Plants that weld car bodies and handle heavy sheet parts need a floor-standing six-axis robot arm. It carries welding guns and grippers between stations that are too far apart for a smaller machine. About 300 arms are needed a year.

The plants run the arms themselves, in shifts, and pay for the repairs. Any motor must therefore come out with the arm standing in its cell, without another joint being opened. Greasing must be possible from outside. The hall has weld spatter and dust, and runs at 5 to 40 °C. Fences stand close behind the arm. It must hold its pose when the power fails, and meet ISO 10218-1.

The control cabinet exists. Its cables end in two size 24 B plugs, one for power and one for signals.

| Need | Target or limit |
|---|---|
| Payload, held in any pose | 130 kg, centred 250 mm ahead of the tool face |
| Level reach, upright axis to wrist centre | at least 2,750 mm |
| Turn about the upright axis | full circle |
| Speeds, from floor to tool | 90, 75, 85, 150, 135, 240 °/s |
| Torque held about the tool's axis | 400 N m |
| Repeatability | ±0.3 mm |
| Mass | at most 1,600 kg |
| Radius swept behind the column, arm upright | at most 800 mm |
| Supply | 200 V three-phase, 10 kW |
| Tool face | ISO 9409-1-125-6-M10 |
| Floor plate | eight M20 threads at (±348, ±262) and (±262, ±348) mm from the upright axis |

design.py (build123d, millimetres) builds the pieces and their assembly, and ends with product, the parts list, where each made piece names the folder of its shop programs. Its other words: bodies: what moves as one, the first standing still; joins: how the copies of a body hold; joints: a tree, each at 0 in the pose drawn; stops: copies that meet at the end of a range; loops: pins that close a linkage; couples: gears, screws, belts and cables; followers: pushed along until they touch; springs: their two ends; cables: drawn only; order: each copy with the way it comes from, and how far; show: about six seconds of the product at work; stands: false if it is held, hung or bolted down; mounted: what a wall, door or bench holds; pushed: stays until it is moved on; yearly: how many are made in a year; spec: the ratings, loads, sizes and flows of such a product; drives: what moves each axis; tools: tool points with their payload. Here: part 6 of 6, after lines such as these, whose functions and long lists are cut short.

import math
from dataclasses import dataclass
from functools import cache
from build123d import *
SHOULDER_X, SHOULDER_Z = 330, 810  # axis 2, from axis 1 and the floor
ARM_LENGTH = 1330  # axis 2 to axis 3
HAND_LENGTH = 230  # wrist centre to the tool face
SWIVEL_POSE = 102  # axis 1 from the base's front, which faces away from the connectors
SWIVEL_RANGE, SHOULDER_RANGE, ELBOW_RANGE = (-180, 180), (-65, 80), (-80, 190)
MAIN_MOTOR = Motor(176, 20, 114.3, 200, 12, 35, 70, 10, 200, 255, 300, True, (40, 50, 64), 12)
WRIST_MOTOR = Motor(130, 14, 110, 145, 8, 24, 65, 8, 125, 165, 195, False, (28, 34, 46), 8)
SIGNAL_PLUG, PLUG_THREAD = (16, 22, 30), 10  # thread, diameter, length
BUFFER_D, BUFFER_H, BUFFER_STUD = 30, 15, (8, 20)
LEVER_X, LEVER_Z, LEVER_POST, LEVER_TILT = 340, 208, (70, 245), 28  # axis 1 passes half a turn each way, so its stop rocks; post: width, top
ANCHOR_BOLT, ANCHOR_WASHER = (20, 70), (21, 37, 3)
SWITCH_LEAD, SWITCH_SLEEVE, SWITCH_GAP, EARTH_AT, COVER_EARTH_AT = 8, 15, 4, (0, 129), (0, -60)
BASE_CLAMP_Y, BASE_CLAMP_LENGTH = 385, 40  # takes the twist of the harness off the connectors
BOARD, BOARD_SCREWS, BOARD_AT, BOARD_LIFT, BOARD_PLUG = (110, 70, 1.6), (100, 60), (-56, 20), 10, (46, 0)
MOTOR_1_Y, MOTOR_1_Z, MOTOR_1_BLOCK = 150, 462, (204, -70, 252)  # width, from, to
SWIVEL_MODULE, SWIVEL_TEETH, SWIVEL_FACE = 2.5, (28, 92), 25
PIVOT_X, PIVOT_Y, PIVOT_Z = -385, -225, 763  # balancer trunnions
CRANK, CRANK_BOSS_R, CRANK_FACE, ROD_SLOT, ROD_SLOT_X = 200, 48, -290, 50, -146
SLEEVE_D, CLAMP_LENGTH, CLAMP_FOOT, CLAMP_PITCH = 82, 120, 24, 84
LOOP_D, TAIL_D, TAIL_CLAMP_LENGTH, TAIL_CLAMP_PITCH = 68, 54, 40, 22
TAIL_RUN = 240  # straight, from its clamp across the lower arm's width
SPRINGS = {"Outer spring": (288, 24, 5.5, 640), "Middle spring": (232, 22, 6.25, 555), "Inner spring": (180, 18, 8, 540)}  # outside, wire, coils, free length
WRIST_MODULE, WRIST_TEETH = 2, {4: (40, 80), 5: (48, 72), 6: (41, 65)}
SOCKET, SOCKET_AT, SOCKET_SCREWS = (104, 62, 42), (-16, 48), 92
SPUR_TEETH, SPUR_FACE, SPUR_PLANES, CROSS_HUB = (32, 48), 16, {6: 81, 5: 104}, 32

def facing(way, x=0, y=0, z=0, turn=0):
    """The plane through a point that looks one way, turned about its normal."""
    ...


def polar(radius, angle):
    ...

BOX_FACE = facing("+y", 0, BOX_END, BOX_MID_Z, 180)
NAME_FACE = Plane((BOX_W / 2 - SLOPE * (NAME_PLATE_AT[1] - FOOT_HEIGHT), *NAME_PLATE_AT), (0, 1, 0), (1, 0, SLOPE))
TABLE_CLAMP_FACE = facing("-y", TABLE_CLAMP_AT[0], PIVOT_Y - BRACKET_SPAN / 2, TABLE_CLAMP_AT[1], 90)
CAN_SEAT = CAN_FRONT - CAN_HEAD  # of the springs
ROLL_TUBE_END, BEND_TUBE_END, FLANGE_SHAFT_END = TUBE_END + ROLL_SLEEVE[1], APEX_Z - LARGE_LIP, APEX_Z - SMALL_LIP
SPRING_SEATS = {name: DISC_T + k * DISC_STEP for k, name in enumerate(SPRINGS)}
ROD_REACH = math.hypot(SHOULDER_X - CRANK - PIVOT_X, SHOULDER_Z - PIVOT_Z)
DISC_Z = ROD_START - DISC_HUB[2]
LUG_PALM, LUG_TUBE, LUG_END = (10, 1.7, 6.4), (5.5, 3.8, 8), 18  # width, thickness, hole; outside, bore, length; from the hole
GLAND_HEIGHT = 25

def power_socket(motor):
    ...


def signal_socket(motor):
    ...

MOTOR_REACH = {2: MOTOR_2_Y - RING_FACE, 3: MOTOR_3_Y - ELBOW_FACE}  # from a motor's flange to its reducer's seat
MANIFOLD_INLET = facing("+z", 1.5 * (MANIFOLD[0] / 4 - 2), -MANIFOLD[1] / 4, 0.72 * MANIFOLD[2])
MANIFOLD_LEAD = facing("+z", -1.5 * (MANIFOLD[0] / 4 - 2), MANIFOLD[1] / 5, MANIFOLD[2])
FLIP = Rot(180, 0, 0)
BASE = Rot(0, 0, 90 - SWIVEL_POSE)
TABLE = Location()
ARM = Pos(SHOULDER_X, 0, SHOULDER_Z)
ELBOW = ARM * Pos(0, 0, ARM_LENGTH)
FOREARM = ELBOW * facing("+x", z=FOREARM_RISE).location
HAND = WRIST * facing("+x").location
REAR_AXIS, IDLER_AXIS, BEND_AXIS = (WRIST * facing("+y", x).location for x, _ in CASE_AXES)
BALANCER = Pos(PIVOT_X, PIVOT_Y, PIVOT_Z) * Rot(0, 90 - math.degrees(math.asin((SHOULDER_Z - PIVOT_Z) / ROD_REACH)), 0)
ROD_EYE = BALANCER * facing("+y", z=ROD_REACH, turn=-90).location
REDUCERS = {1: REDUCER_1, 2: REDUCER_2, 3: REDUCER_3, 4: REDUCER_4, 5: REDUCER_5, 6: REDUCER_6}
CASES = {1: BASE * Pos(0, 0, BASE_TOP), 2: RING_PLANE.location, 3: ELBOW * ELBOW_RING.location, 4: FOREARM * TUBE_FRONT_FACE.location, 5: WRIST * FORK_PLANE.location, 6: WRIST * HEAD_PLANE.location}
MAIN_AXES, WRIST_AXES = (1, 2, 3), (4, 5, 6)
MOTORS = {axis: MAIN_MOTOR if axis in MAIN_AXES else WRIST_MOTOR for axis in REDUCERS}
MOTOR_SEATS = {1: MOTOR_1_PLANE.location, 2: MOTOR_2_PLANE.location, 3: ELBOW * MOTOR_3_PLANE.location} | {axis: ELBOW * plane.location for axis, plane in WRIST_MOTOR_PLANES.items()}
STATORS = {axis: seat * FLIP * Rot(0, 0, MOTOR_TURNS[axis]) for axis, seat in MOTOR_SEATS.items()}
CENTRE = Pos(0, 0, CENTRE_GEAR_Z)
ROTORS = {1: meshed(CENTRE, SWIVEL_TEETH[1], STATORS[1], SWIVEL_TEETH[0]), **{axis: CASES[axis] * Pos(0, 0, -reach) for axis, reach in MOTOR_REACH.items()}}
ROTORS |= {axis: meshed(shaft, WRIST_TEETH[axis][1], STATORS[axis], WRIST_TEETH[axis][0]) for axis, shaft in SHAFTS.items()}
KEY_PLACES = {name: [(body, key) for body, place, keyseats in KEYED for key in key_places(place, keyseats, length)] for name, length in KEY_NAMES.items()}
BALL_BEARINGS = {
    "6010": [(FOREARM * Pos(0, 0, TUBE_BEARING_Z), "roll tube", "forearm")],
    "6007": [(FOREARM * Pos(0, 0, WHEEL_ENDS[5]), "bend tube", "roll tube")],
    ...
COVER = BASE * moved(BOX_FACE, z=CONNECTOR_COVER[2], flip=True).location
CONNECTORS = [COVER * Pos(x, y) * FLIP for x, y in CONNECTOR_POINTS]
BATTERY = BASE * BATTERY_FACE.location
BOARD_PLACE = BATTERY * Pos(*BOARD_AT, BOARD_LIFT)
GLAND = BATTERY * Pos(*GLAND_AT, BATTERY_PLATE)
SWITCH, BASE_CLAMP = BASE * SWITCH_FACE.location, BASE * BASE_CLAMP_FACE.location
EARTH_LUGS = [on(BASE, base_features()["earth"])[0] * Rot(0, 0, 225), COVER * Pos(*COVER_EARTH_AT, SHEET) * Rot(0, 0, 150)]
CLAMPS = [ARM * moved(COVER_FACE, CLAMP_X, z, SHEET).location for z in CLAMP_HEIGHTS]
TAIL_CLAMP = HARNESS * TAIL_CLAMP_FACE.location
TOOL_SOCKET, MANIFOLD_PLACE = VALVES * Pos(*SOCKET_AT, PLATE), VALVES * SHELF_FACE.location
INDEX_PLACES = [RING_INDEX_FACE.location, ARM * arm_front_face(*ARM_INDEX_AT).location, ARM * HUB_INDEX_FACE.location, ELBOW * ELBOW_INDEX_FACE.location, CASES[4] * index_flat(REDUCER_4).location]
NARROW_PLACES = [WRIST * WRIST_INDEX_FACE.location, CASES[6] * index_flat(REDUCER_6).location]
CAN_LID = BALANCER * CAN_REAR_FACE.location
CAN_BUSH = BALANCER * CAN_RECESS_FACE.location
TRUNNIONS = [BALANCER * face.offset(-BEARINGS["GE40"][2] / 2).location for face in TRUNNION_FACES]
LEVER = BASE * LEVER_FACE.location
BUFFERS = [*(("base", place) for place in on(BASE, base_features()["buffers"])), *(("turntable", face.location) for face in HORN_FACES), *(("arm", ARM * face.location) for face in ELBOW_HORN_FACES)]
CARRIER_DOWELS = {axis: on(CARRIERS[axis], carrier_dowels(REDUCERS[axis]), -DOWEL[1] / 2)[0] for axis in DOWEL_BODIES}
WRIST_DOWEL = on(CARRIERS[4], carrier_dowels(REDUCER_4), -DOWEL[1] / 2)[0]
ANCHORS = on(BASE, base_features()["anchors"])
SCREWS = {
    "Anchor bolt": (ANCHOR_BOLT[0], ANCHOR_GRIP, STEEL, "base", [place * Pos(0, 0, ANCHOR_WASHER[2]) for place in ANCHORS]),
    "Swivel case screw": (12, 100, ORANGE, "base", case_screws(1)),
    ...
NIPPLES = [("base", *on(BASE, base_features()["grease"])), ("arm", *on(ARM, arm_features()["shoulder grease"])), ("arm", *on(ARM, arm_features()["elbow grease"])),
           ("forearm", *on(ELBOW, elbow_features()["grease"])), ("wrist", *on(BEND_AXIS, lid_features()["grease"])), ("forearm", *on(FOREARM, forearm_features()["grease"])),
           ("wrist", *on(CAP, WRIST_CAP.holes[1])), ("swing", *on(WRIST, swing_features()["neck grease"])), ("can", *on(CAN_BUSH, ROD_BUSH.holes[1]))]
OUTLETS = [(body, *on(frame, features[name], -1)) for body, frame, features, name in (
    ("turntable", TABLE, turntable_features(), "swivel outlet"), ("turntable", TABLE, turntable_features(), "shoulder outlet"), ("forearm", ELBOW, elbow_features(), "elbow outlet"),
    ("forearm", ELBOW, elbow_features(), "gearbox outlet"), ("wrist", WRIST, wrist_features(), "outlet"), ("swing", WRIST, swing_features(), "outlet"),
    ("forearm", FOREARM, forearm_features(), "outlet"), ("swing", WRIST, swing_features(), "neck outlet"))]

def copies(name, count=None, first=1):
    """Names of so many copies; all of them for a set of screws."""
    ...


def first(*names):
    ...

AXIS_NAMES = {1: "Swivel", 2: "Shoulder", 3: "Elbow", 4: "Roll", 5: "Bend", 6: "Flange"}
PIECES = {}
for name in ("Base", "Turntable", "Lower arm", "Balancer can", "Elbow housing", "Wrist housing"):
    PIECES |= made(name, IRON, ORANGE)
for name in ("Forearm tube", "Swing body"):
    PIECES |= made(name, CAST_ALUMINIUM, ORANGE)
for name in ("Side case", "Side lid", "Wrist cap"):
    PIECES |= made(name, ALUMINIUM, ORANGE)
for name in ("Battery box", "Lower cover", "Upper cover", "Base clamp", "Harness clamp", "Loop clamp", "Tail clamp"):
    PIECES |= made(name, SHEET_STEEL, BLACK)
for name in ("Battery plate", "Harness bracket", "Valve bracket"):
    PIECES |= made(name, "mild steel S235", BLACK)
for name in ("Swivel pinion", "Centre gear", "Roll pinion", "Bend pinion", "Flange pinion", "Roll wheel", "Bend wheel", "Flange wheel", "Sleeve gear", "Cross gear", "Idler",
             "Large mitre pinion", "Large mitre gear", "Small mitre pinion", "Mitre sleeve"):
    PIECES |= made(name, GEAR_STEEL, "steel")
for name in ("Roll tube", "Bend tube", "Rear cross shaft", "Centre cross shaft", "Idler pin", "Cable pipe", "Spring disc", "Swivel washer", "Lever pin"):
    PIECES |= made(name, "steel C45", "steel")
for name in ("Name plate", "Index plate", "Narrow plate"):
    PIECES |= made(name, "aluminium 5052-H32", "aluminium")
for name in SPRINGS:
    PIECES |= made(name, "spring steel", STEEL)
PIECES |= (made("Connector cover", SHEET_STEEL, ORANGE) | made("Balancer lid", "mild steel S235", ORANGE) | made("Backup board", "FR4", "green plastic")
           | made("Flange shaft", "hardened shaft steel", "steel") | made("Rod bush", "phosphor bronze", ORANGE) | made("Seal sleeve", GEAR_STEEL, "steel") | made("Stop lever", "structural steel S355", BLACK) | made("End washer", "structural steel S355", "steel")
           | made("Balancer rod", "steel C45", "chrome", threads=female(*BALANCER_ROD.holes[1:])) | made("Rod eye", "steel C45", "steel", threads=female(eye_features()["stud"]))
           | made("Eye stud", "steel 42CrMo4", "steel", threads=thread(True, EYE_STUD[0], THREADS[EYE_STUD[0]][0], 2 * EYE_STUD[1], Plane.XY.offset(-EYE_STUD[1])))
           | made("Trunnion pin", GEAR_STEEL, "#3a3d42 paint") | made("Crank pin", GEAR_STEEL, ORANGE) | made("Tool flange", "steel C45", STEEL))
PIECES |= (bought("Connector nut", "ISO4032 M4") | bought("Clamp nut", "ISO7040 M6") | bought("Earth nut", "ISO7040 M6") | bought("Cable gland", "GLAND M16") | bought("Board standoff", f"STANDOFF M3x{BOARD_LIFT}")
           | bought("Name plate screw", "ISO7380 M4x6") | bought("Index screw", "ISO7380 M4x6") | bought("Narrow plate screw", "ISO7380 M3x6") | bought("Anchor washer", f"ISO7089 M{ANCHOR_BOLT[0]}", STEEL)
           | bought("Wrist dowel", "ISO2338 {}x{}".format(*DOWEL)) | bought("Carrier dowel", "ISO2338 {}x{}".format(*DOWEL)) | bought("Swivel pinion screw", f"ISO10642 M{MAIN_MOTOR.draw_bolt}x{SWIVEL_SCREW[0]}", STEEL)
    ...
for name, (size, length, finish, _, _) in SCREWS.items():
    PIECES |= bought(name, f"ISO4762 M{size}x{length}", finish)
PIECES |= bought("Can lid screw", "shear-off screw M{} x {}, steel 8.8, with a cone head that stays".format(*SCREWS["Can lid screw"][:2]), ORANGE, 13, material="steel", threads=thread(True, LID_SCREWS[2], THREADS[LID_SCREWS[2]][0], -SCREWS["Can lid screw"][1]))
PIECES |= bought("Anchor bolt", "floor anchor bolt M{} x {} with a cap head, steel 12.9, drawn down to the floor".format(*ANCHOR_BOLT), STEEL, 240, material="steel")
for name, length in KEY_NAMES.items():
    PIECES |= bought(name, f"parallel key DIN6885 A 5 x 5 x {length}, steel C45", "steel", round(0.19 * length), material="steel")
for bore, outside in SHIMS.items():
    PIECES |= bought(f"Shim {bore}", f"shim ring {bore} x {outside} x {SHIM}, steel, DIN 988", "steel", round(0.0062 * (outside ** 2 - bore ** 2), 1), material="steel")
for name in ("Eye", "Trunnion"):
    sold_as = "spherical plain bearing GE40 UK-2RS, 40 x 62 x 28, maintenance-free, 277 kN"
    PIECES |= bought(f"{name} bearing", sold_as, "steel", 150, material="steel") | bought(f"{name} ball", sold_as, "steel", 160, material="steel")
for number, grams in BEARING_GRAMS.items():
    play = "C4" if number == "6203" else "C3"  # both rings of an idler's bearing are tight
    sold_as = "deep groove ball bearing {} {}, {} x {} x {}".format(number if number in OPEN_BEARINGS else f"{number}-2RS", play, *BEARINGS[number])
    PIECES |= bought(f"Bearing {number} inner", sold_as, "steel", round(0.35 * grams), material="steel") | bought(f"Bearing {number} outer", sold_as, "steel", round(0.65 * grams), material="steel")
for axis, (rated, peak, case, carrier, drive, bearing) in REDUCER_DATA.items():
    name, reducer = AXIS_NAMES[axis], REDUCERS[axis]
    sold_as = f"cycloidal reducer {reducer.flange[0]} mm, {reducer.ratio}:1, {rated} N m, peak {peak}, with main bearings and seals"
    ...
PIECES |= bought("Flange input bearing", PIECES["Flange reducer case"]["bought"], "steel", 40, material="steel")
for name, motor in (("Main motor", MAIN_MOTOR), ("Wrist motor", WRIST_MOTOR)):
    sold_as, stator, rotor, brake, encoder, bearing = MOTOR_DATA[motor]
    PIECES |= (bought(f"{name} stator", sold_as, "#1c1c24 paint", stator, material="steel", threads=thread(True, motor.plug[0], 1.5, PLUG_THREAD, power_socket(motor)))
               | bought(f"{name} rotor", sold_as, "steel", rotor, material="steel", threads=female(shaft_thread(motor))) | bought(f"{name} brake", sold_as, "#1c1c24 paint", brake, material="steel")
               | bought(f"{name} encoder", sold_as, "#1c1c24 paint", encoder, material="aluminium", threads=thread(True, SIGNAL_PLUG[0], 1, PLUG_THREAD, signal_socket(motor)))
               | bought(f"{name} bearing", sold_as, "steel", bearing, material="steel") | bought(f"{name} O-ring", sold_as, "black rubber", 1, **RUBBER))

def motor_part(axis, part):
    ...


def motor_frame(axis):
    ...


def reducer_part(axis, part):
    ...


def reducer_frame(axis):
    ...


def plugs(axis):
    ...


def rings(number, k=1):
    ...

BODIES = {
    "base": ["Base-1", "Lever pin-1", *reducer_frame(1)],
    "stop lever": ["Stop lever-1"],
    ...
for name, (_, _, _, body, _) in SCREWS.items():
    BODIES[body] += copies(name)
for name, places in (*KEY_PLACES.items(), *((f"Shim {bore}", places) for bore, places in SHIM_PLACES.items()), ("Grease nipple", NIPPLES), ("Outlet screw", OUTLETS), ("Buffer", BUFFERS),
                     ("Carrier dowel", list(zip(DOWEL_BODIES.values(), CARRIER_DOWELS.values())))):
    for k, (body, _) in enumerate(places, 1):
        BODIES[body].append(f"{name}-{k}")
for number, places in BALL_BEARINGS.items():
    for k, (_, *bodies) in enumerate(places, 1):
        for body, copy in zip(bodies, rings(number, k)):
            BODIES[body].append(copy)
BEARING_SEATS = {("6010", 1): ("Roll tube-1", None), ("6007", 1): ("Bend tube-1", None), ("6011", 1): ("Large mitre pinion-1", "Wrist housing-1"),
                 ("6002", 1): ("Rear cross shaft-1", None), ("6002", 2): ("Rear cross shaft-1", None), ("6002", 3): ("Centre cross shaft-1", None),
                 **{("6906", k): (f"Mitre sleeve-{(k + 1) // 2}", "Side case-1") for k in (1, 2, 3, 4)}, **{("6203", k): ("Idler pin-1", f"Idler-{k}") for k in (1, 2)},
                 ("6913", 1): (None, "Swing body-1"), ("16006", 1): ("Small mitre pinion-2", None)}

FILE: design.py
PRESSED = [
    *(pair for bearing, seats in BEARING_SEATS.items() for pair in zip(rings(*bearing), seats) if pair[1]),
    *((f"Carrier dowel-{k}", reducer_part(axis, "carrier")) for k, axis in enumerate(CARRIER_DOWELS, 1)), ("Wrist dowel-1", reducer_part(4, "carrier")),
    ("Roll wheel-1", "Roll tube-1"), (reducer_part(4, "input"), "Roll tube-1"), ("Bend wheel-1", "Bend tube-1"), ("Large mitre pinion-1", "Bend tube-1"), ("Flange wheel-1", "Flange shaft-1"), ("Small mitre pinion-1", "Flange shaft-1"),
    ("Large mitre gear-1", "Rear cross shaft-1"), ("Cross gear-1", "Rear cross shaft-1"), ("Cross gear-2", "Centre cross shaft-1"), (reducer_part(5, "input"), "Centre cross shaft-1"),
    ("Sleeve gear-1", "Mitre sleeve-1"), ("Sleeve gear-2", "Mitre sleeve-2"), ("Idler pin-1", "Side case-1"), ("Seal sleeve-1", "Side case-1"),
    ("Pipe seal-1", "Centre gear-1"), ("Tube seal-1", "Forearm tube-1"), ("Roll seal-1", "Forearm tube-1"), ("Drum seal-1", "Swing body-1"), ("Rod wiper-1", "Rod bush-1"),
    ("Lever pin-1", "Base-1"), ("Eye bearing-1", "Rod eye-1"), ("Lock pin-1", "Balancer rod-1"), ("Lock pin-2", "Rod eye-1"),
    *((copy, seat) for name, count, seat in (("Shaft bearing", 2, "Bend tube-1"), ("Trunnion bearing", 2, "Balancer can-1"), ("Board standoff", 4, "Battery plate-1")) for copy in copies(name, count)),
]


def way(place, length=1):
    return [round(length * v, 6) for v in Plane(place).z_dir]


def hinge(body, on_body, place, name=None, **more):
    return {"name": name or body, "type": "hinge", "on": on_body, "moves": body, "at": list(place.position), "axis": way(place), **more}


def gears(follows, drive, ratio, *between, **more):
    return {"follows": follows, "drive": drive, "ratio": ratio, "between": list(between), **more}


def reduced(follows, drive, axis, sign=1):
    return gears(follows, drive, sign * REDUCERS[axis].ratio, reducer_part(axis, "input"), reducer_part(axis, "carrier"), unit=True)


def stage(teeth):
    """A motor's turns for one of its wheel."""
    return teeth[1] / teeth[0]


ROD_STROKE = math.hypot(SHOULDER_X - CRANK * math.cos(math.radians(SHOULDER_RANGE[1])) - PIVOT_X, SHOULDER_Z + CRANK * math.sin(math.radians(SHOULDER_RANGE[1])) - PIVOT_Z) - ROD_REACH
JOINTS = [
    hinge("turntable", "base", CASES[1], "swivel", range=[limit - SWIVEL_POSE for limit in SWIVEL_RANGE]),
    hinge("stop lever", "base", LEVER, range=[0, 2 * LEVER_TILT]),
    hinge("arm", "turntable", CASES[2] * FLIP, "shoulder", range=list(SHOULDER_RANGE)),
    hinge("forearm", "arm", CASES[3], "elbow", range=list(ELBOW_RANGE)),
    hinge("wrist", "forearm", CASES[4], "roll", range=[-360, 360]),
    hinge("swing", "wrist", CASES[5] * FLIP, "bend", range=[-125, 125]),
    hinge("flange", "swing", CASES[6], range=[-360, 360]),
    hinge("can", "turntable", BALANCER * facing("+y").location, "trunnion"),  # it swings only as far as the rod leads it, about 16 degrees each way; no range is named
    {"name": "stroke", "type": "slide", "on": "can", "moves": "rod", "at": list(CAN_BUSH.position), "axis": way(BALANCER), "range": [-1, math.ceil(ROD_STROKE)]},
    hinge("centre gear", "turntable", CENTRE), hinge("swivel motor", "turntable", STATORS[1] * FLIP), hinge("shoulder motor", "turntable", STATORS[2] * FLIP),
    hinge("elbow motor", "forearm", STATORS[3]), hinge("roll motor", "forearm", STATORS[4]), hinge("roll tube", "forearm", BALL_BEARINGS["6010"][0][0]),
    hinge("bend motor share", "forearm", STATORS[5]), hinge("bend motor", "bend motor share", STATORS[5]),
    hinge("flange motor share", "forearm", STATORS[6]), hinge("flange motor", "flange motor share", STATORS[6]),
    hinge("bend tube", "wrist", BALL_BEARINGS["6011"][0][0]),
    hinge("flange shaft", "wrist", FOREARM * Pos(0, 0, BEND_TUBE_END)),  # it runs in the bend tube; its turning is counted from the wrist
    hinge("rear cross shaft", "wrist", REAR_AXIS), hinge("bend idler", "wrist", IDLER_AXIS), hinge("centre cross shaft", "wrist", BEND_AXIS),
    hinge("rear sleeve", "wrist", REAR_AXIS), hinge("flange idler", "wrist", IDLER_AXIS), hinge("centre sleeve", "wrist", BEND_AXIS),
    hinge("flange input share", "swing", CASES[6]), hinge("flange input", "flange input share", CASES[6]),
]
COUPLES = [
    reduced("centre gear", "swivel", 1), gears("swivel motor", "centre gear", -stage(SWIVEL_TEETH), "Swivel pinion-1", "Centre gear-1"),
    reduced("shoulder motor", "shoulder", 2), reduced("elbow motor", "elbow", 3, -1),
    reduced("roll tube", "roll", 4), gears("roll motor", "roll tube", -stage(WRIST_TEETH[4]), "Roll pinion-1", "Roll wheel-1"),
    reduced("centre cross shaft", "bend", 5), gears("bend idler", "centre cross shaft", -1 / stage(SPUR_TEETH), "Idler-2", "Cross gear-2"), gears("rear cross shaft", "bend idler", -stage(SPUR_TEETH), "Cross gear-1", "Idler-2"),
    gears("bend tube", "rear cross shaft", -1, "Large mitre pinion-1", "Large mitre gear-1"),
    gears("bend motor", "bend tube", -stage(WRIST_TEETH[5]), "Bend pinion-1", "Bend wheel-1"), gears("bend motor share", "roll", -stage(WRIST_TEETH[5]), "Bend pinion-1", "Bend wheel-1"),
    reduced("flange input", "flange", 6), gears("centre sleeve", "flange input", -1, "Mitre sleeve-2", "Small mitre pinion-2"), gears("flange input share", "bend", 1, "Small mitre pinion-2", "Mitre sleeve-2"),
    gears("flange idler", "centre sleeve", -1 / stage(SPUR_TEETH), "Idler-1", "Sleeve gear-2"), gears("rear sleeve", "flange idler", -stage(SPUR_TEETH), "Sleeve gear-1", "Idler-1"),
    gears("flange shaft", "rear sleeve", 1, "Small mitre pinion-1", "Mitre sleeve-1"),
    gears("flange motor", "flange shaft", -stage(WRIST_TEETH[6]), "Flange pinion-1", "Flange wheel-1"), gears("flange motor share", "roll", -stage(WRIST_TEETH[6]), "Flange pinion-1", "Flange wheel-1"),
]
# rated and peak N m at the joint, the lesser of reducer and motor at 80 % efficiency; degrees a second
DRIVE_DATA = {1: (3790, 9470, 105), 2: (4700, 11760, 85), 3: (4230, 10580, 95), 4: (1080, 2700, 170), 5: (1080, 2700, 155), 6: (490, 1225, 270)}
DRIVES = [{"joint": AXIS_NAMES[axis].lower(), "by": [motor_part(axis, "stator"), motor_part(axis, "rotor")], "rated": rated, "peak": peak, "speed": speed, "brake": True, **({"with": "roll"} if axis > 4 else {})}
          for axis, (rated, peak, speed) in DRIVE_DATA.items()]


# ---------------------------------------------------------------- harness; a station is (body, point, direction)
def stations(body, frame, *points):
    return [(body, (frame * Pos(*at)).position, Plane(frame * Plane((0, 0, 0), z_dir=heading).location).z_dir) for at, heading in points]


def entering(body, place, lift=0):
    """A cable's end on a face."""
    return stations(body, place, ((0, 0, lift), (0, 0, -1)))


def leaving(body, place, at=(0, 0, 0), heading=(0, 0, 1)):
    return stations(body, place, (at, heading))


def strand(route, radius, angle):
    """The way of one cable in a bundle, which doesn't twist."""
    out, before = [], route[0][2]
    across = Plane((0, 0, 0), (0, 0, 1), before).from_local_coords(polar(radius, angle))
    for body, point, heading in route:
        across -= (before + heading) * (across.dot(heading) / (1 + before.dot(heading)))
        out.append((body, point + across, heading))
        before = heading
    return out


def u_turn(x, y, z, radius, start):
    """Half a level circle, clockwise from an angle."""
    return [((x + polar(radius, angle)[0], y + polar(radius, angle)[1], z), (*polar(1, angle - 90), 0)) for angle in range(start, start - 181, -45)]


def cable(d, finish, route):
    return {"d": d, "finish": finish, "through": [[body, [round(v, 2) for v in point], [round(v, 4) for v in heading]] for body, point, heading in route]}


def through_clamp(body, place, bore, length, sign=1):
    return stations(body, place, *(((0, sign * y, bore / 2), (0, sign, 0)) for y in (-length / 2, length / 2)))


COLLAR = through_clamp("base", BASE_CLAMP, SLEEVE_D, BASE_CLAMP_LENGTH, -1)
RISER = COLLAR + stations("base", BASE, ((0, 120, 75), (0, -1, 0.1)), ((0, 0, 195), (0, 0, 1))) + stations("turntable", TABLE, ((0, 0, MOTOR_1_Z + 10), (0, 0, 1)))
JACKET = stations("turntable", TABLE, ((-40, -85, 555), (-0.45, -0.9, 0)), ((-160, -235, 500), (-0.75, -0.65, -0.1)), ((-340, -290, 500), (-1, -0.15, 0)))
LOOP = [JACKET[-1], *stations("turntable", TABLE, ((-445, -395, 480), (0, -1, -0.15)), ((-340, -490, 478), (1, 0, 0.1))), *through_clamp("turntable", TABLE_CLAMP_FACE.location, LOOP_D, CLAMP_LENGTH, -1),
        *stations("turntable", TABLE, ((90, -488, 492), (1, 0, 0.05)), ((270, -490, 585), (0.72, 0, 0.7))), *stations("arm", ARM, ((5, -484, 150), (-0.2, 0, 1))), through_clamp("arm", CLAMPS[0], SLEEVE_D, CLAMP_LENGTH)[0]]
SLEEVE = [*through_clamp("arm", CLAMPS[0], SLEEVE_D, CLAMP_LENGTH), *stations("arm", ARM, ((-24, -484, 770), (0, 0, 1))), *through_clamp("arm", CLAMPS[1], SLEEVE_D, CLAMP_LENGTH),
          *stations("arm", ARM, ((-16, -500, ARM_LENGTH), (0, 0, 1))), *stations("forearm", TAIL_CLAMP, ((0, -TAIL_RUN, TAIL_D / 2), (0, 1, 0)))]
TAIL = [SLEEVE[-1], *through_clamp("forearm", TAIL_CLAMP, TAIL_D, TAIL_CLAMP_LENGTH)]
TRUNK = RISER + JACKET + LOOP[1:] + SLEEVE[1:] + TAIL[1:]
FAN = stations("forearm", ELBOW, ((120, -110, 227), (-1, 0.46, 0)), ((42, -96, 226), (-1, 0.5, 0)))  # behind the wrist motors
INNER_LAYER, OUTER_LAYER = 17.5, 29.5  # round motor 3's cable; the outer one ends on the turntable
# by axis: place in the bundle (radius, angle), and the last stations before the plug
POWER_WAYS = {1: ((OUTER_LAYER, 60), []), 2: ((OUTER_LAYER, 300), [((70, 32, 590), (0.75, 0.5, 0.4)), ((160, 150, 660), (0.45, 0.85, 0.25))]), 3: ((0, 0), [((-60, -20, 225), (-0.6, 0.75, -0.25))]),
              4: ((INNER_LAYER, 0), u_turn(-40, -68, 240, 42, 270)), 5: ((INNER_LAYER, 120), [((-19, -44, 248), (-0.35, 0.8, 0.5)), ((5, 2, 292), (0.85, 0.35, 0.35))]), 6: ((INNER_LAYER, 240), [((-40, 30, 215), (-0.1, 1, -0.1))])}
ENCODER_WAYS = {1: ((OUTER_LAYER, 20), [((-120, 70, 640), (-0.55, 0.5, 0.65))]), 2: ((OUTER_LAYER, 340), [((70, 45, 540), (0.7, 0.7, 0.1)), ((265, 290, 585), (0.5, 0.8, 0.3))]), 3: ((INNER_LAYER, 40), [((-110, 40, 200), (-0.3, 0.85, -0.45)), ((-160, 210, 55), (0, 0.4, -0.9))]),
                4: ((INNER_LAYER, 80), [((72, -104, 212), (-0.88, 0.45, 0))]), 5: ((INNER_LAYER, 160), [((-5, -55, 305), (0.3, 0.8, 0.5))]), 6: ((INNER_LAYER, 200), [((-30, -48, 232), (-0.5, 0.8, -0.3)), ((-12, -18, 184), (0.8, 0.1, -0.6))])}
TOOL_WAY = [((-25, -35, 222), (-0.6, 0.75, -0.25)), ((-50, 5, 160), (0.2, 0.15, -1)), ((35, 5, 106), (1, 0, 0)), ((210, -3, 35), (1, 0, -0.35))]
EARTH_WAYS = ((9, (92, 535, 205), (-0.65, -0.2, 0.7)), (8, (72, 550, 186), (-0.8, 0.15, 0.6)))  # contact, and a station
MOTOR_CABLE_D, ENCODER_CABLE_D, TOOL_LINE_D, LEAD_D = {MAIN_MOTOR: 20, WRIST_MOTOR: 14}, 7, 8, 5


def contact(connector, k):
    """Where cable k leaves the back of a base connector."""
    return leaving("base", CONNECTORS[connector], (9 * (-1) ** k, 11 * (k - 4) - 5, -16), (0, 0, -1))


def back(route):
    return [(body, point, -heading) for body, point, heading in route[::-1]]


def motor_cable(axis, connector, d, ways, socket, plug):
    place, last = ways[axis]
    body, frame, bundle = ("turntable", TABLE, RISER) if axis < 3 else ("forearm", ELBOW, TRUNK if (axis, plug) == (4, SIGNAL_PLUG) else TRUNK + FAN)
    return cable(d, "black rubber", contact(connector, axis + 1) + strand(bundle, *place) + stations(body, frame, *last) + entering(body, STATORS[axis] * socket(MOTORS[axis]).location, plug[2]))


def tool_line(k, angle, finish):
    side = Pos(0, 10 * k - 5, 0)
    return cable(TOOL_LINE_D, finish, contact(1, 8 + k) + strand(TRUNK + FAN, INNER_LAYER, angle) + stations("forearm", ELBOW * side, *TOOL_WAY) + entering("forearm", side * TOOL_SOCKET * FLIP, 8))


CABLES = [
    *(motor_cable(axis, 0, MOTOR_CABLE_D[motor], POWER_WAYS, power_socket, motor.plug) for axis, motor in MOTORS.items()),
    *(motor_cable(axis, 1, ENCODER_CABLE_D, ENCODER_WAYS, signal_socket, SIGNAL_PLUG) for axis in MOTORS),
    tool_line(0, 280, "black rubber"), tool_line(1, 320, "blue plastic"),
    cable(TOOL_LINE_D, "#9aa52c plastic", leaving("forearm", TOOL_SOCKET, (SOCKET_SCREWS / 2 - 6, 0, SOCKET[2] - 12), (1, 0.3, 0.3)) + entering("forearm", MANIFOLD_PLACE * MANIFOLD_INLET.location, 12)),
    cable(LEAD_D, "black rubber", stations("forearm", TOOL_SOCKET, ((6 - SOCKET_SCREWS / 2, 0, SOCKET[2] - 16), (-1, 0, 0)), ((-64, 0, 50), (0, 0, 1)), ((-36, 0, 76), (1, 0, 0))) + entering("forearm", MANIFOLD_PLACE * MANIFOLD_LEAD.location)),
    cable(LEAD_D, "black rubber", contact(1, 0) + stations("base", BASE, ((20, 430, 150), (0.7, -0.7, 0))) + entering("base", SWITCH * FLIP, SWITCH_SLEEVE)),
    cable(LEAD_D, "black rubber", contact(1, 1) + stations("base", BASE, ((-100, 300, 70), (0, -1, 0)), ((-260, -38, 88), (-1, -0.2, 0))) + stations("base", GLAND, ((0, 0, -12), (0, 0, 1)), ((0, 0, GLAND_HEIGHT), (0, 0, 1)), ((-25, 25, 60), (-1, 1, 0)))
          + entering("base", BOARD_PLACE * Pos(*BOARD_PLUG), BOARD[2] + 7)),
    *(cable(LEAD_D, "#9aa52c plastic", contact(0, k) + stations("base", BASE, (at, heading)) + leaving("base", lug, (LUG_END, 0, LUG_TUBE[0] / 2), (-1, 0, 0))) for (k, at, heading), lug in zip(EARTH_WAYS, EARTH_LUGS)),
    cable(SLEEVE_D - 1, "black rubber", COLLAR), cable(LOOP_D, "black rubber", JACKET), cable(LOOP_D - 1, "aluminium", LOOP), cable(SLEEVE_D - 1, "aluminium", SLEEVE), cable(TAIL_D - 1, "aluminium", TAIL),
]


# ---------------------------------------------------------------- order of assembly
UP, FRONT, REAR, FAR, NEAR = [0, 0, 1], [1, 0, 0], [-1, 0, 0], [0, 1, 0], [0, -1, 0]


def put(names, source=None, travel=120):
    """Brings copies in from a direction, or along the z of a place."""
    names = [names] if isinstance(names, str) else names
    return {"put": names, **({"from": way(source) if isinstance(source, Location) else source, "travel": travel} if source is not None else {})}


def screw_in(name, start=0, count=None):
    _, length, _, _, places = SCREWS[name]
    return put(copies(name)[start:][:count], places[start], length + 5)


def screw_in_sideways(name):
    """For a ring that has the next flange in front of it: half come from above, half from below."""
    _, length, _, _, places = SCREWS[name]
    middle = sum(place.position.Z for place in places) / len(places)
    return [{"put": [copy for copy, place in zip(copies(name), places) if (place.position.Z - middle) * side > 0], "path": [[length + 5, 0, 0], [0, 0, 250 * side]]} for side in (1, -1)]


def group(name, steps, source, travel):
    return [{"group": name, "steps": steps}, put(f"@{name}", source, travel)]


def key_in(name, k):
    return put(f"{name}-{k}", KEY_PLACES[name][k - 1][1], 8)


def nipple_in(k):
    return put(f"Grease nipple-{k}", NIPPLES[k - 1][1], 12)


def outlet_in(k):
    return put(f"Outlet screw-{k}", OUTLETS[k - 1][1], 12)


def through_the_mouth(names, lift):
    return {"put": names, "path": [[0, 0, lift], way(BASE * BOX_FACE.location, 200)]}

def anchor_in(name, k):
    """From outside, under the turntable."""
    return {"put": [f"{name}-{k + 1}"], "path": [[0, 0, ANCHOR_BOLT[1] + 5], [ANCHORS[k].position.X, ANCHORS[k].position.Y, 0]]}


def index_on(k):
    return [put(f"Index plate-{k}", INDEX_PLACES[k - 1], 20), put(copies("Index screw", 2, 2 * k - 1), INDEX_PLACES[k - 1], 12)]


def narrow_plate_on(k):
    return [put(f"Narrow plate-{k}", NARROW_PLACES[k - 1], 20), put(copies("Narrow plate screw", 2, 2 * k - 1), NARROW_PLACES[k - 1], 12)]


def buffers_in(*numbers):
    return [put(f"Buffer-{k}", BUFFERS[k - 1][1], BUFFER_STUD[1] + 2) for k in numbers]


def dowel_in(axis):
    return put(f"Carrier dowel-{list(CARRIER_DOWELS).index(axis) + 1}", CARRIER_DOWELS[axis], 20) if axis in CARRIER_DOWELS else put("Wrist dowel-1", WRIST_DOWEL, 20)


def reducer_unit(axis):
    return [*reducer_frame(axis), reducer_part(axis, "carrier"), *([] if axis in MOTOR_REACH else [reducer_part(axis, "input")]), *(["Flange input bearing-1"] if axis == 6 else [])]


def reducer_on(axis, source, travel):
    """The reducer gets its dowel on the bench, with the carrier's back on the anvil."""
    return group(f"reducer {axis}", [put(reducer_unit(axis)), dowel_in(axis)], source, travel)


def motor_on(axis, screws_name, start):
    """The motor gets its gear on the bench."""
    name, shaft = AXIS_NAMES[axis], ROTORS[axis]
    if axis in MOTOR_REACH:
        gear = [put(reducer_part(axis, "input"), shaft, 70), screw_in(f"{name} draw bolt")]
    elif axis in WRIST_AXES:
        gear = [put(f"{name} pinion-1", shaft, 60), put(f"End washer-{axis - 3}", shaft, 15), screw_in(f"{name} pinion screw")]
    else:
        gear = [put("Swivel pinion-1", shaft, 70), put("Swivel washer-1", shaft, 15), put("Swivel pinion screw-1", shaft, 35)]
    return [*group(f"motor {axis}", [put([*motor_frame(axis), motor_part(axis, "rotor")]), *gear], MOTOR_SEATS[axis], 320), screw_in(screws_name, start, 4)]


def plugs_on(axis):
    return [put(copy, STATORS[axis] * socket(MOTORS[axis]).location, 14) for copy, socket in zip(plugs(axis), (power_socket, signal_socket))]


FOOT = [
    put("Base-1"), put(copies("Lifting eye", 4), UP, 400), *buffers_in(1, 2), put(reducer_unit(1), UP, 400), screw_in("Swivel case screw"), dowel_in(1), put("Centre gear-1", UP), screw_in("Centre gear screw"), put("Pipe seal-1", UP),
    put("Zone switch-1", UP, 200), screw_in("Switch screw"), put("Turntable-1", UP, 300), screw_in("Swivel carrier screw"),
]
BASE_FITTINGS = [
    *(anchor_in(name, k) for name in ("Anchor washer", "Anchor bolt") for k in range(len(ANCHORS))), put("Stop lever-1", LEVER, 60), put("Lever pin-1", LEVER, 80),
    nipple_in(1), through_the_mouth(["Base clamp-1"], 45), through_the_mouth(copies("Base clamp screw"), 55), put("Earth lug-1", EARTH_LUGS[0], 10), screw_in("Earth screw"),
    put("Name plate-1", BASE * NAME_FACE.location, 20), put(copies("Name plate screw", 4), BASE * NAME_FACE.location, 12),
    *group("connector cover", [put("Connector cover-1"), put(first("Power connector", "Signal connector"), CONNECTORS[0], 30), screw_in("Connector screw"), put(copies("Connector nut", 8), COVER, 12),
                               screw_in("Cover earth screw"), put("Earth lug-2", COVER, 15), put("Earth nut-1", COVER, 15), put(copies("Cover spacer", 4), COVER, 80)], COVER * FLIP, 100),
    screw_in("Connector cover screw"),
    *group("battery plate", [put("Battery plate-1"), put(copies("Board standoff", 4), BATTERY * FLIP, 15), put("Cable gland-1", BATTERY, 15)], BATTERY, 60), screw_in("Battery plate screw"), put("Backup board-1", BATTERY, 30), screw_in("Board screw"),
    put(copies("Box spacer", 4), BATTERY, 60), put("Battery box-1", BATTERY, 110), screw_in("Battery box screw"),
]
# The springs go in at their free lengths; a press pushes the rod home against 16 kN and holds it until eye and lid are on. The steps show them at their fitted lengths
BALANCER_STEPS = [
    put("Balancer can-1"), *(put([f"Trunnion bearing-{k}", f"Trunnion ball-{k}"], place, 40) for k, place in enumerate(TRUNNIONS, 1)), put("Rod bush-1", BALANCER, 130), screw_in("Bush screw"), nipple_in(9), screw_in("Blanking screw"),
    put(first(*SPRINGS), CAN_LID, 470),
    *group("rod", [put("Balancer rod-1"), put("Spring disc-1", CAN_LID, 40), put("Lock washer-1", CAN_LID, 30), screw_in("Disc screw"), put("Eye stud-1", BALANCER, 45)], CAN_LID, 700), put("Rod wiper-1", BALANCER, 220),
    *group("eye", [put("Rod eye-1"), put(first("Eye bearing", "Eye ball"), ROD_EYE, 50)], BALANCER, 50), put(copies("Lock pin", 2), ROD_EYE, 50),
    put("Balancer lid-1", CAN_LID, 30), screw_in("Can lid screw"),
]
WRIST_SHAFTS = [
    put("Bend tube-1"), put("Shaft bearing-1", REAR, 20), put("Shaft bearing-2", FRONT, 20), key_in("Long key", 4), put("Large mitre pinion-1", FRONT, 50), put("Shim 55-1", REAR, 1000), put(rings("6011"), REAR, 1000),
    *group("flange shaft", [put("Flange shaft-1"), key_in("Long key", 6), put("Small mitre pinion-1", FRONT, 40), put("Shim 17-1", REAR, 1000), put("Thrust bearing-1", REAR, 1000)], FRONT, 1000),
]
WRIST_STEPS = [
    put("Wrist housing-1"), outlet_in(5), *narrow_plate_on(1),
    *group("rear cross shaft", [put("Rear cross shaft-1"), key_in("Cross key", 1), put("Large mitre gear-1", NEAR, 50), put("Shim 15-1", NEAR, 20), put(rings("6002"), NEAR, 20)], FAR, 170), *group("wrist shafts", WRIST_SHAFTS, REAR, 80),
]
# Each sleeve gets its lower bearing on the bench, and goes into the warmed case with it; the upper bearing is pushed by both rings, with the sleeve's head on the anvil.
SIDE_CASE_STEPS = [
    put("Side case-1"), put("Seal sleeve-1", NEAR, 40),
    *(step for k in (1, 2) for step in group(f"sleeve {k}", [put(f"Mitre sleeve-{k}"), put(f"Shim 30-{k}", FAR, 60), put(rings("6906", 2 * k - 1), FAR, 60)], NEAR, 70)),
    *(put(rings("6906", k), FAR, 60) for k in (2, 4)), key_in("Short key", 1), key_in("Short key", 2), put(copies("Sleeve gear", 2), FAR, 50),
    *group("idlers", [put("Idler pin-1"), *(step for k, side in ((1, NEAR), (2, FAR)) for step in group(f"idler {k}", [put(f"Idler-{k}"), put(rings("6203", k), side, 20), put(f"Idler circlip-{k}", side, 10)], side, 40))], FAR, 60),
]
# Wheels and cross gears go on warm; a bolt in the shaft's end draws them home, so that no force passes through a bearing.
FOREARM_STEPS = [
    put("Forearm tube-1"), put("Roll seal-1", FRONT, 70), nipple_in(6), outlet_in(7),
    *group("roll reducer", [put("Roll tube-1"), key_in("Long key", 2), *reducer_on(4, FRONT, 50)], FRONT, 800), screw_in("Roll case screw"), *index_on(5),
    put("Tube seal-1", REAR, 60), put(rings("6010"), REAR, 50), key_in("Long key", 1), put("Roll wheel-1", REAR, 70),
    *group("wrist", WRIST_STEPS, FRONT, 950), *screw_in_sideways("Roll carrier screw"),
    put(rings("6007"), REAR, 80), key_in("Long key", 3), put("Bend wheel-1", REAR, 60), put("Thrust bearing-2", REAR, 40), put("Shim 17-2", REAR, 40), {"put": ["Long key-5"], "path": [way(KEY_PLACES["Long key"][4][1], 4), [-30, 0, 0]]}, put("Flange wheel-1", REAR, 40),
    *group("swing body", [put("Swing body-1"), outlet_in(6), outlet_in(8), nipple_in(8), put(rings("6913"), FAR, 30), put("Drum seal-1", FAR, 20)], FRONT, 250),
    *group("bend reducer", [put(reducer_unit(5)), dowel_in(5), *group("centre cross shaft", [put("Centre cross shaft-1"), key_in("Cross key", 3)], FAR, 80)], NEAR, 320), screw_in("Bend case screw"), screw_in("Bend carrier screw"),
    *group("side case", SIDE_CASE_STEPS, FAR, 130), key_in("Cross key", 2), key_in("Cross key", 4), put(copies("Cross gear", 2), FAR, 50), put(copies("Shim 15", 2, 2), FAR, 20), put(rings("6002", 2), FAR, 20), put(rings("6002", 3), FAR, 20),
    put("Side lid-1", FAR, 30), screw_in("Side case screw"), screw_in("Side lid screw"), nipple_in(5),
    *group("flange reducer", [put(reducer_unit(6)), dowel_in(6), *narrow_plate_on(2), put("Shim 16-1", REAR, 30), key_in("Long key", 7),
                               *group("flange pinion", [put("Small mitre pinion-2"), put(rings("16006"), FRONT, 20)], REAR, 40), put("Input washer-1", REAR, 15), screw_in("Input screw")], FRONT, 170), screw_in("Flange case screw"),
    put("Tool flange-1", FRONT, 30), screw_in("Tool flange screw"), put("Wrist cap-1", NEAR, 40), screw_in("Cap screw"), nipple_in(7),
]
ORDER = [
    {"group": "foot", "steps": FOOT}, put("@foot"), *BASE_FITTINGS,
    put("Cable pipe-1", UP, 280), screw_in("Pipe screw"), *motor_on(1, "Turntable motor screw", 0), *reducer_on(2, NEAR, 400), screw_in("Shoulder case screw"), *buffers_in(3, 4), outlet_in(1), outlet_in(2), *motor_on(2, "Turntable motor screw", 4),
    put("Lower arm-1", NEAR, 400), screw_in("Shoulder carrier screw"), *buffers_in(5, 6), nipple_in(2), nipple_in(3), *index_on(1), *index_on(2), *index_on(3),
    *group("balancer", BALANCER_STEPS, CAN_LID, 700), put("Trunnion pin-1", NEAR, 70), put("Trunnion pin-2", FAR, 70), screw_in("Trunnion screw", 0, 6), screw_in("Trunnion screw", 6), put("Crank pin-1", NEAR, 200), screw_in("Crank pin screw"),
    *group("elbow", [put("Elbow housing-1"), *reducer_on(3, NEAR, 160), screw_in("Elbow case screw"), screw_in("Transport screw"), nipple_in(4), outlet_in(3), outlet_in(4), *index_on(4)], FAR, 200), screw_in("Elbow carrier screw"), *motor_on(3, "Elbow motor screw", 0),
    *group("forearm", FOREARM_STEPS, FRONT, 150), *screw_in_sideways("Forearm screw"), *(step for k, axis in enumerate(WRIST_AXES) for step in motor_on(axis, "Wrist motor screw", 4 * k)),
    *(step for axis in MOTORS for step in plugs_on(axis)),
    put("Valve bracket-1", FRONT, 40), screw_in("Bracket screw", 3), put("Tool socket-1", FRONT, 30), screw_in("Socket screw"), put("Valve manifold-1", FRONT, 130), screw_in("Manifold screw"),
    put("Harness bracket-1", NEAR, 20), screw_in("Bracket screw", 0, 3), put("Tail clamp-1", TAIL_CLAMP, 40), screw_in("Tail clamp screw"), put(copies("Clamp nut", 4), TAIL_CLAMP * FLIP, 12),
    put(first("Lower cover", "Upper cover"), NEAR, 30), screw_in("Arm cover screw"), put(["Loop clamp-1", *copies("Harness clamp", 2)], NEAR, 60), screw_in("Turntable clamp screw"), screw_in("Arm clamp screw"),
]

product = {
    "name": "Six-axis industrial robot arm, 130 kg",
    "yearly": 300,
    "pieces": PIECES,
    "bodies": BODIES,
    # Screws in the drives are set with threadlocker, and the machined joints of the grease rooms with liquid gasket; neither is listed
    "joins": [[*pair, "press"] for pair in PRESSED] + [[f"Idler circlip-{k}", f"Idler-{k}", "snap"] for k in (1, 2)],
    "joints": JOINTS,
    "loops": [{"between": ["rod", "arm"], "at": list(ROD_EYE.position), "axis": FAR}],
    "couples": COUPLES,
    "stops": [{"joint": "stop lever", "at": at, "between": ["Stop lever-1", buffer]} for at, buffer in ((0, "Buffer-1"), (2 * LEVER_TILT, "Buffer-2"))],
    "followers": [{"joint": "stop lever", "between": ["Stop lever-1", "Turntable-1"], "pushed": True}],
    "springs": [{"copy": f"{name}-1", "from": ["can", list((BALANCER * Pos(0, 0, CAN_SEAT)).position)], "to": ["rod", list((BALANCER * Pos(0, 0, DISC_Z + seat)).position)]} for name, seat in SPRING_SEATS.items()],
    "drives": DRIVES,
    # The control cabinet feeds every rail through the two connectors at the base. It holds the breaker, the six drives with their overload trips, the 24 V fuses, and the stop circuit whose two contactors cut them and drop the brakes.
    # 200 V three-phase from drives 1 to 3, 26 A, peak 65: power connector (70 A), 4 x 10 mm2 for 90 deg C (33 A in the bundle), power plugs (75 A).
    # 200 V three-phase from drives 4 to 6, 16 A, peak 40: power connector, 4 x 4 mm2 for 90 deg C (19 A in the bundle), wrist power plugs (46 A).
    # 24 V from each drive's brake output, 1.1 A (motors 1 to 3) or 0.8 A, and each motor's thermal protector, to its drive's trip input: two more pairs in each motor cable.
    # 5 V 0.2 A and a serial pair for each encoder, from its drive: signal connector, shielded cable, encoder plugs 1 to 6.
    # 3.6 V 0.6 mA from the backup board's cells: battery lead to the signal connector, then a pair in each encoder cable.
    # 24 V 0.2 A for the zone switch, to the cabinet's safety input: signal connector, switch lead.
    # 24 V 2 A from the cabinet's outputs, and air at 8 bar: signal connector, tool cable and hose, tool socket, valve lead and valve hose, manifold.
    # Earth: power connector to the earth screws on the base and on the connector cover, and a core in each motor cable.
    "cables": CABLES,
    "tools": [{"on": "Tool flange-1", "at": list((HAND * Pos(0, 0, HAND_LENGTH)).position), "payload_kg": 130}],
    "order": ORDER,
    "show": [
        {"move": {"swivel": -40, "shoulder": 42, "elbow": -5, "roll": 0, "bend": 43, "flange": 90}, "seconds": 1.4},
        {"move": {"swivel": -40, "shoulder": 58, "elbow": -4, "bend": 28}, "seconds": 0.7},
        {"move": {"swivel": -20, "shoulder": -20, "elbow": 15, "roll": 90, "bend": -70, "flange": -90}, "seconds": 1.4},
        {"move": {"swivel": 60, "shoulder": 30, "elbow": 10, "roll": 0, "bend": 70, "flange": 180}, "seconds": 1.4},
        {"move": {"swivel": 0, "shoulder": 0, "elbow": 0, "roll": 0, "bend": 0, "flange": 0}, "seconds": 1.2},
    ],
    "stands": False,
    "mounted": ["Base-1", *copies("Anchor bolt")],
    "spec": {"grams": 1300000, "volts": 200, "watts": 10000, "mates": [["Tool flange-1", "PCD 125"]]},
}
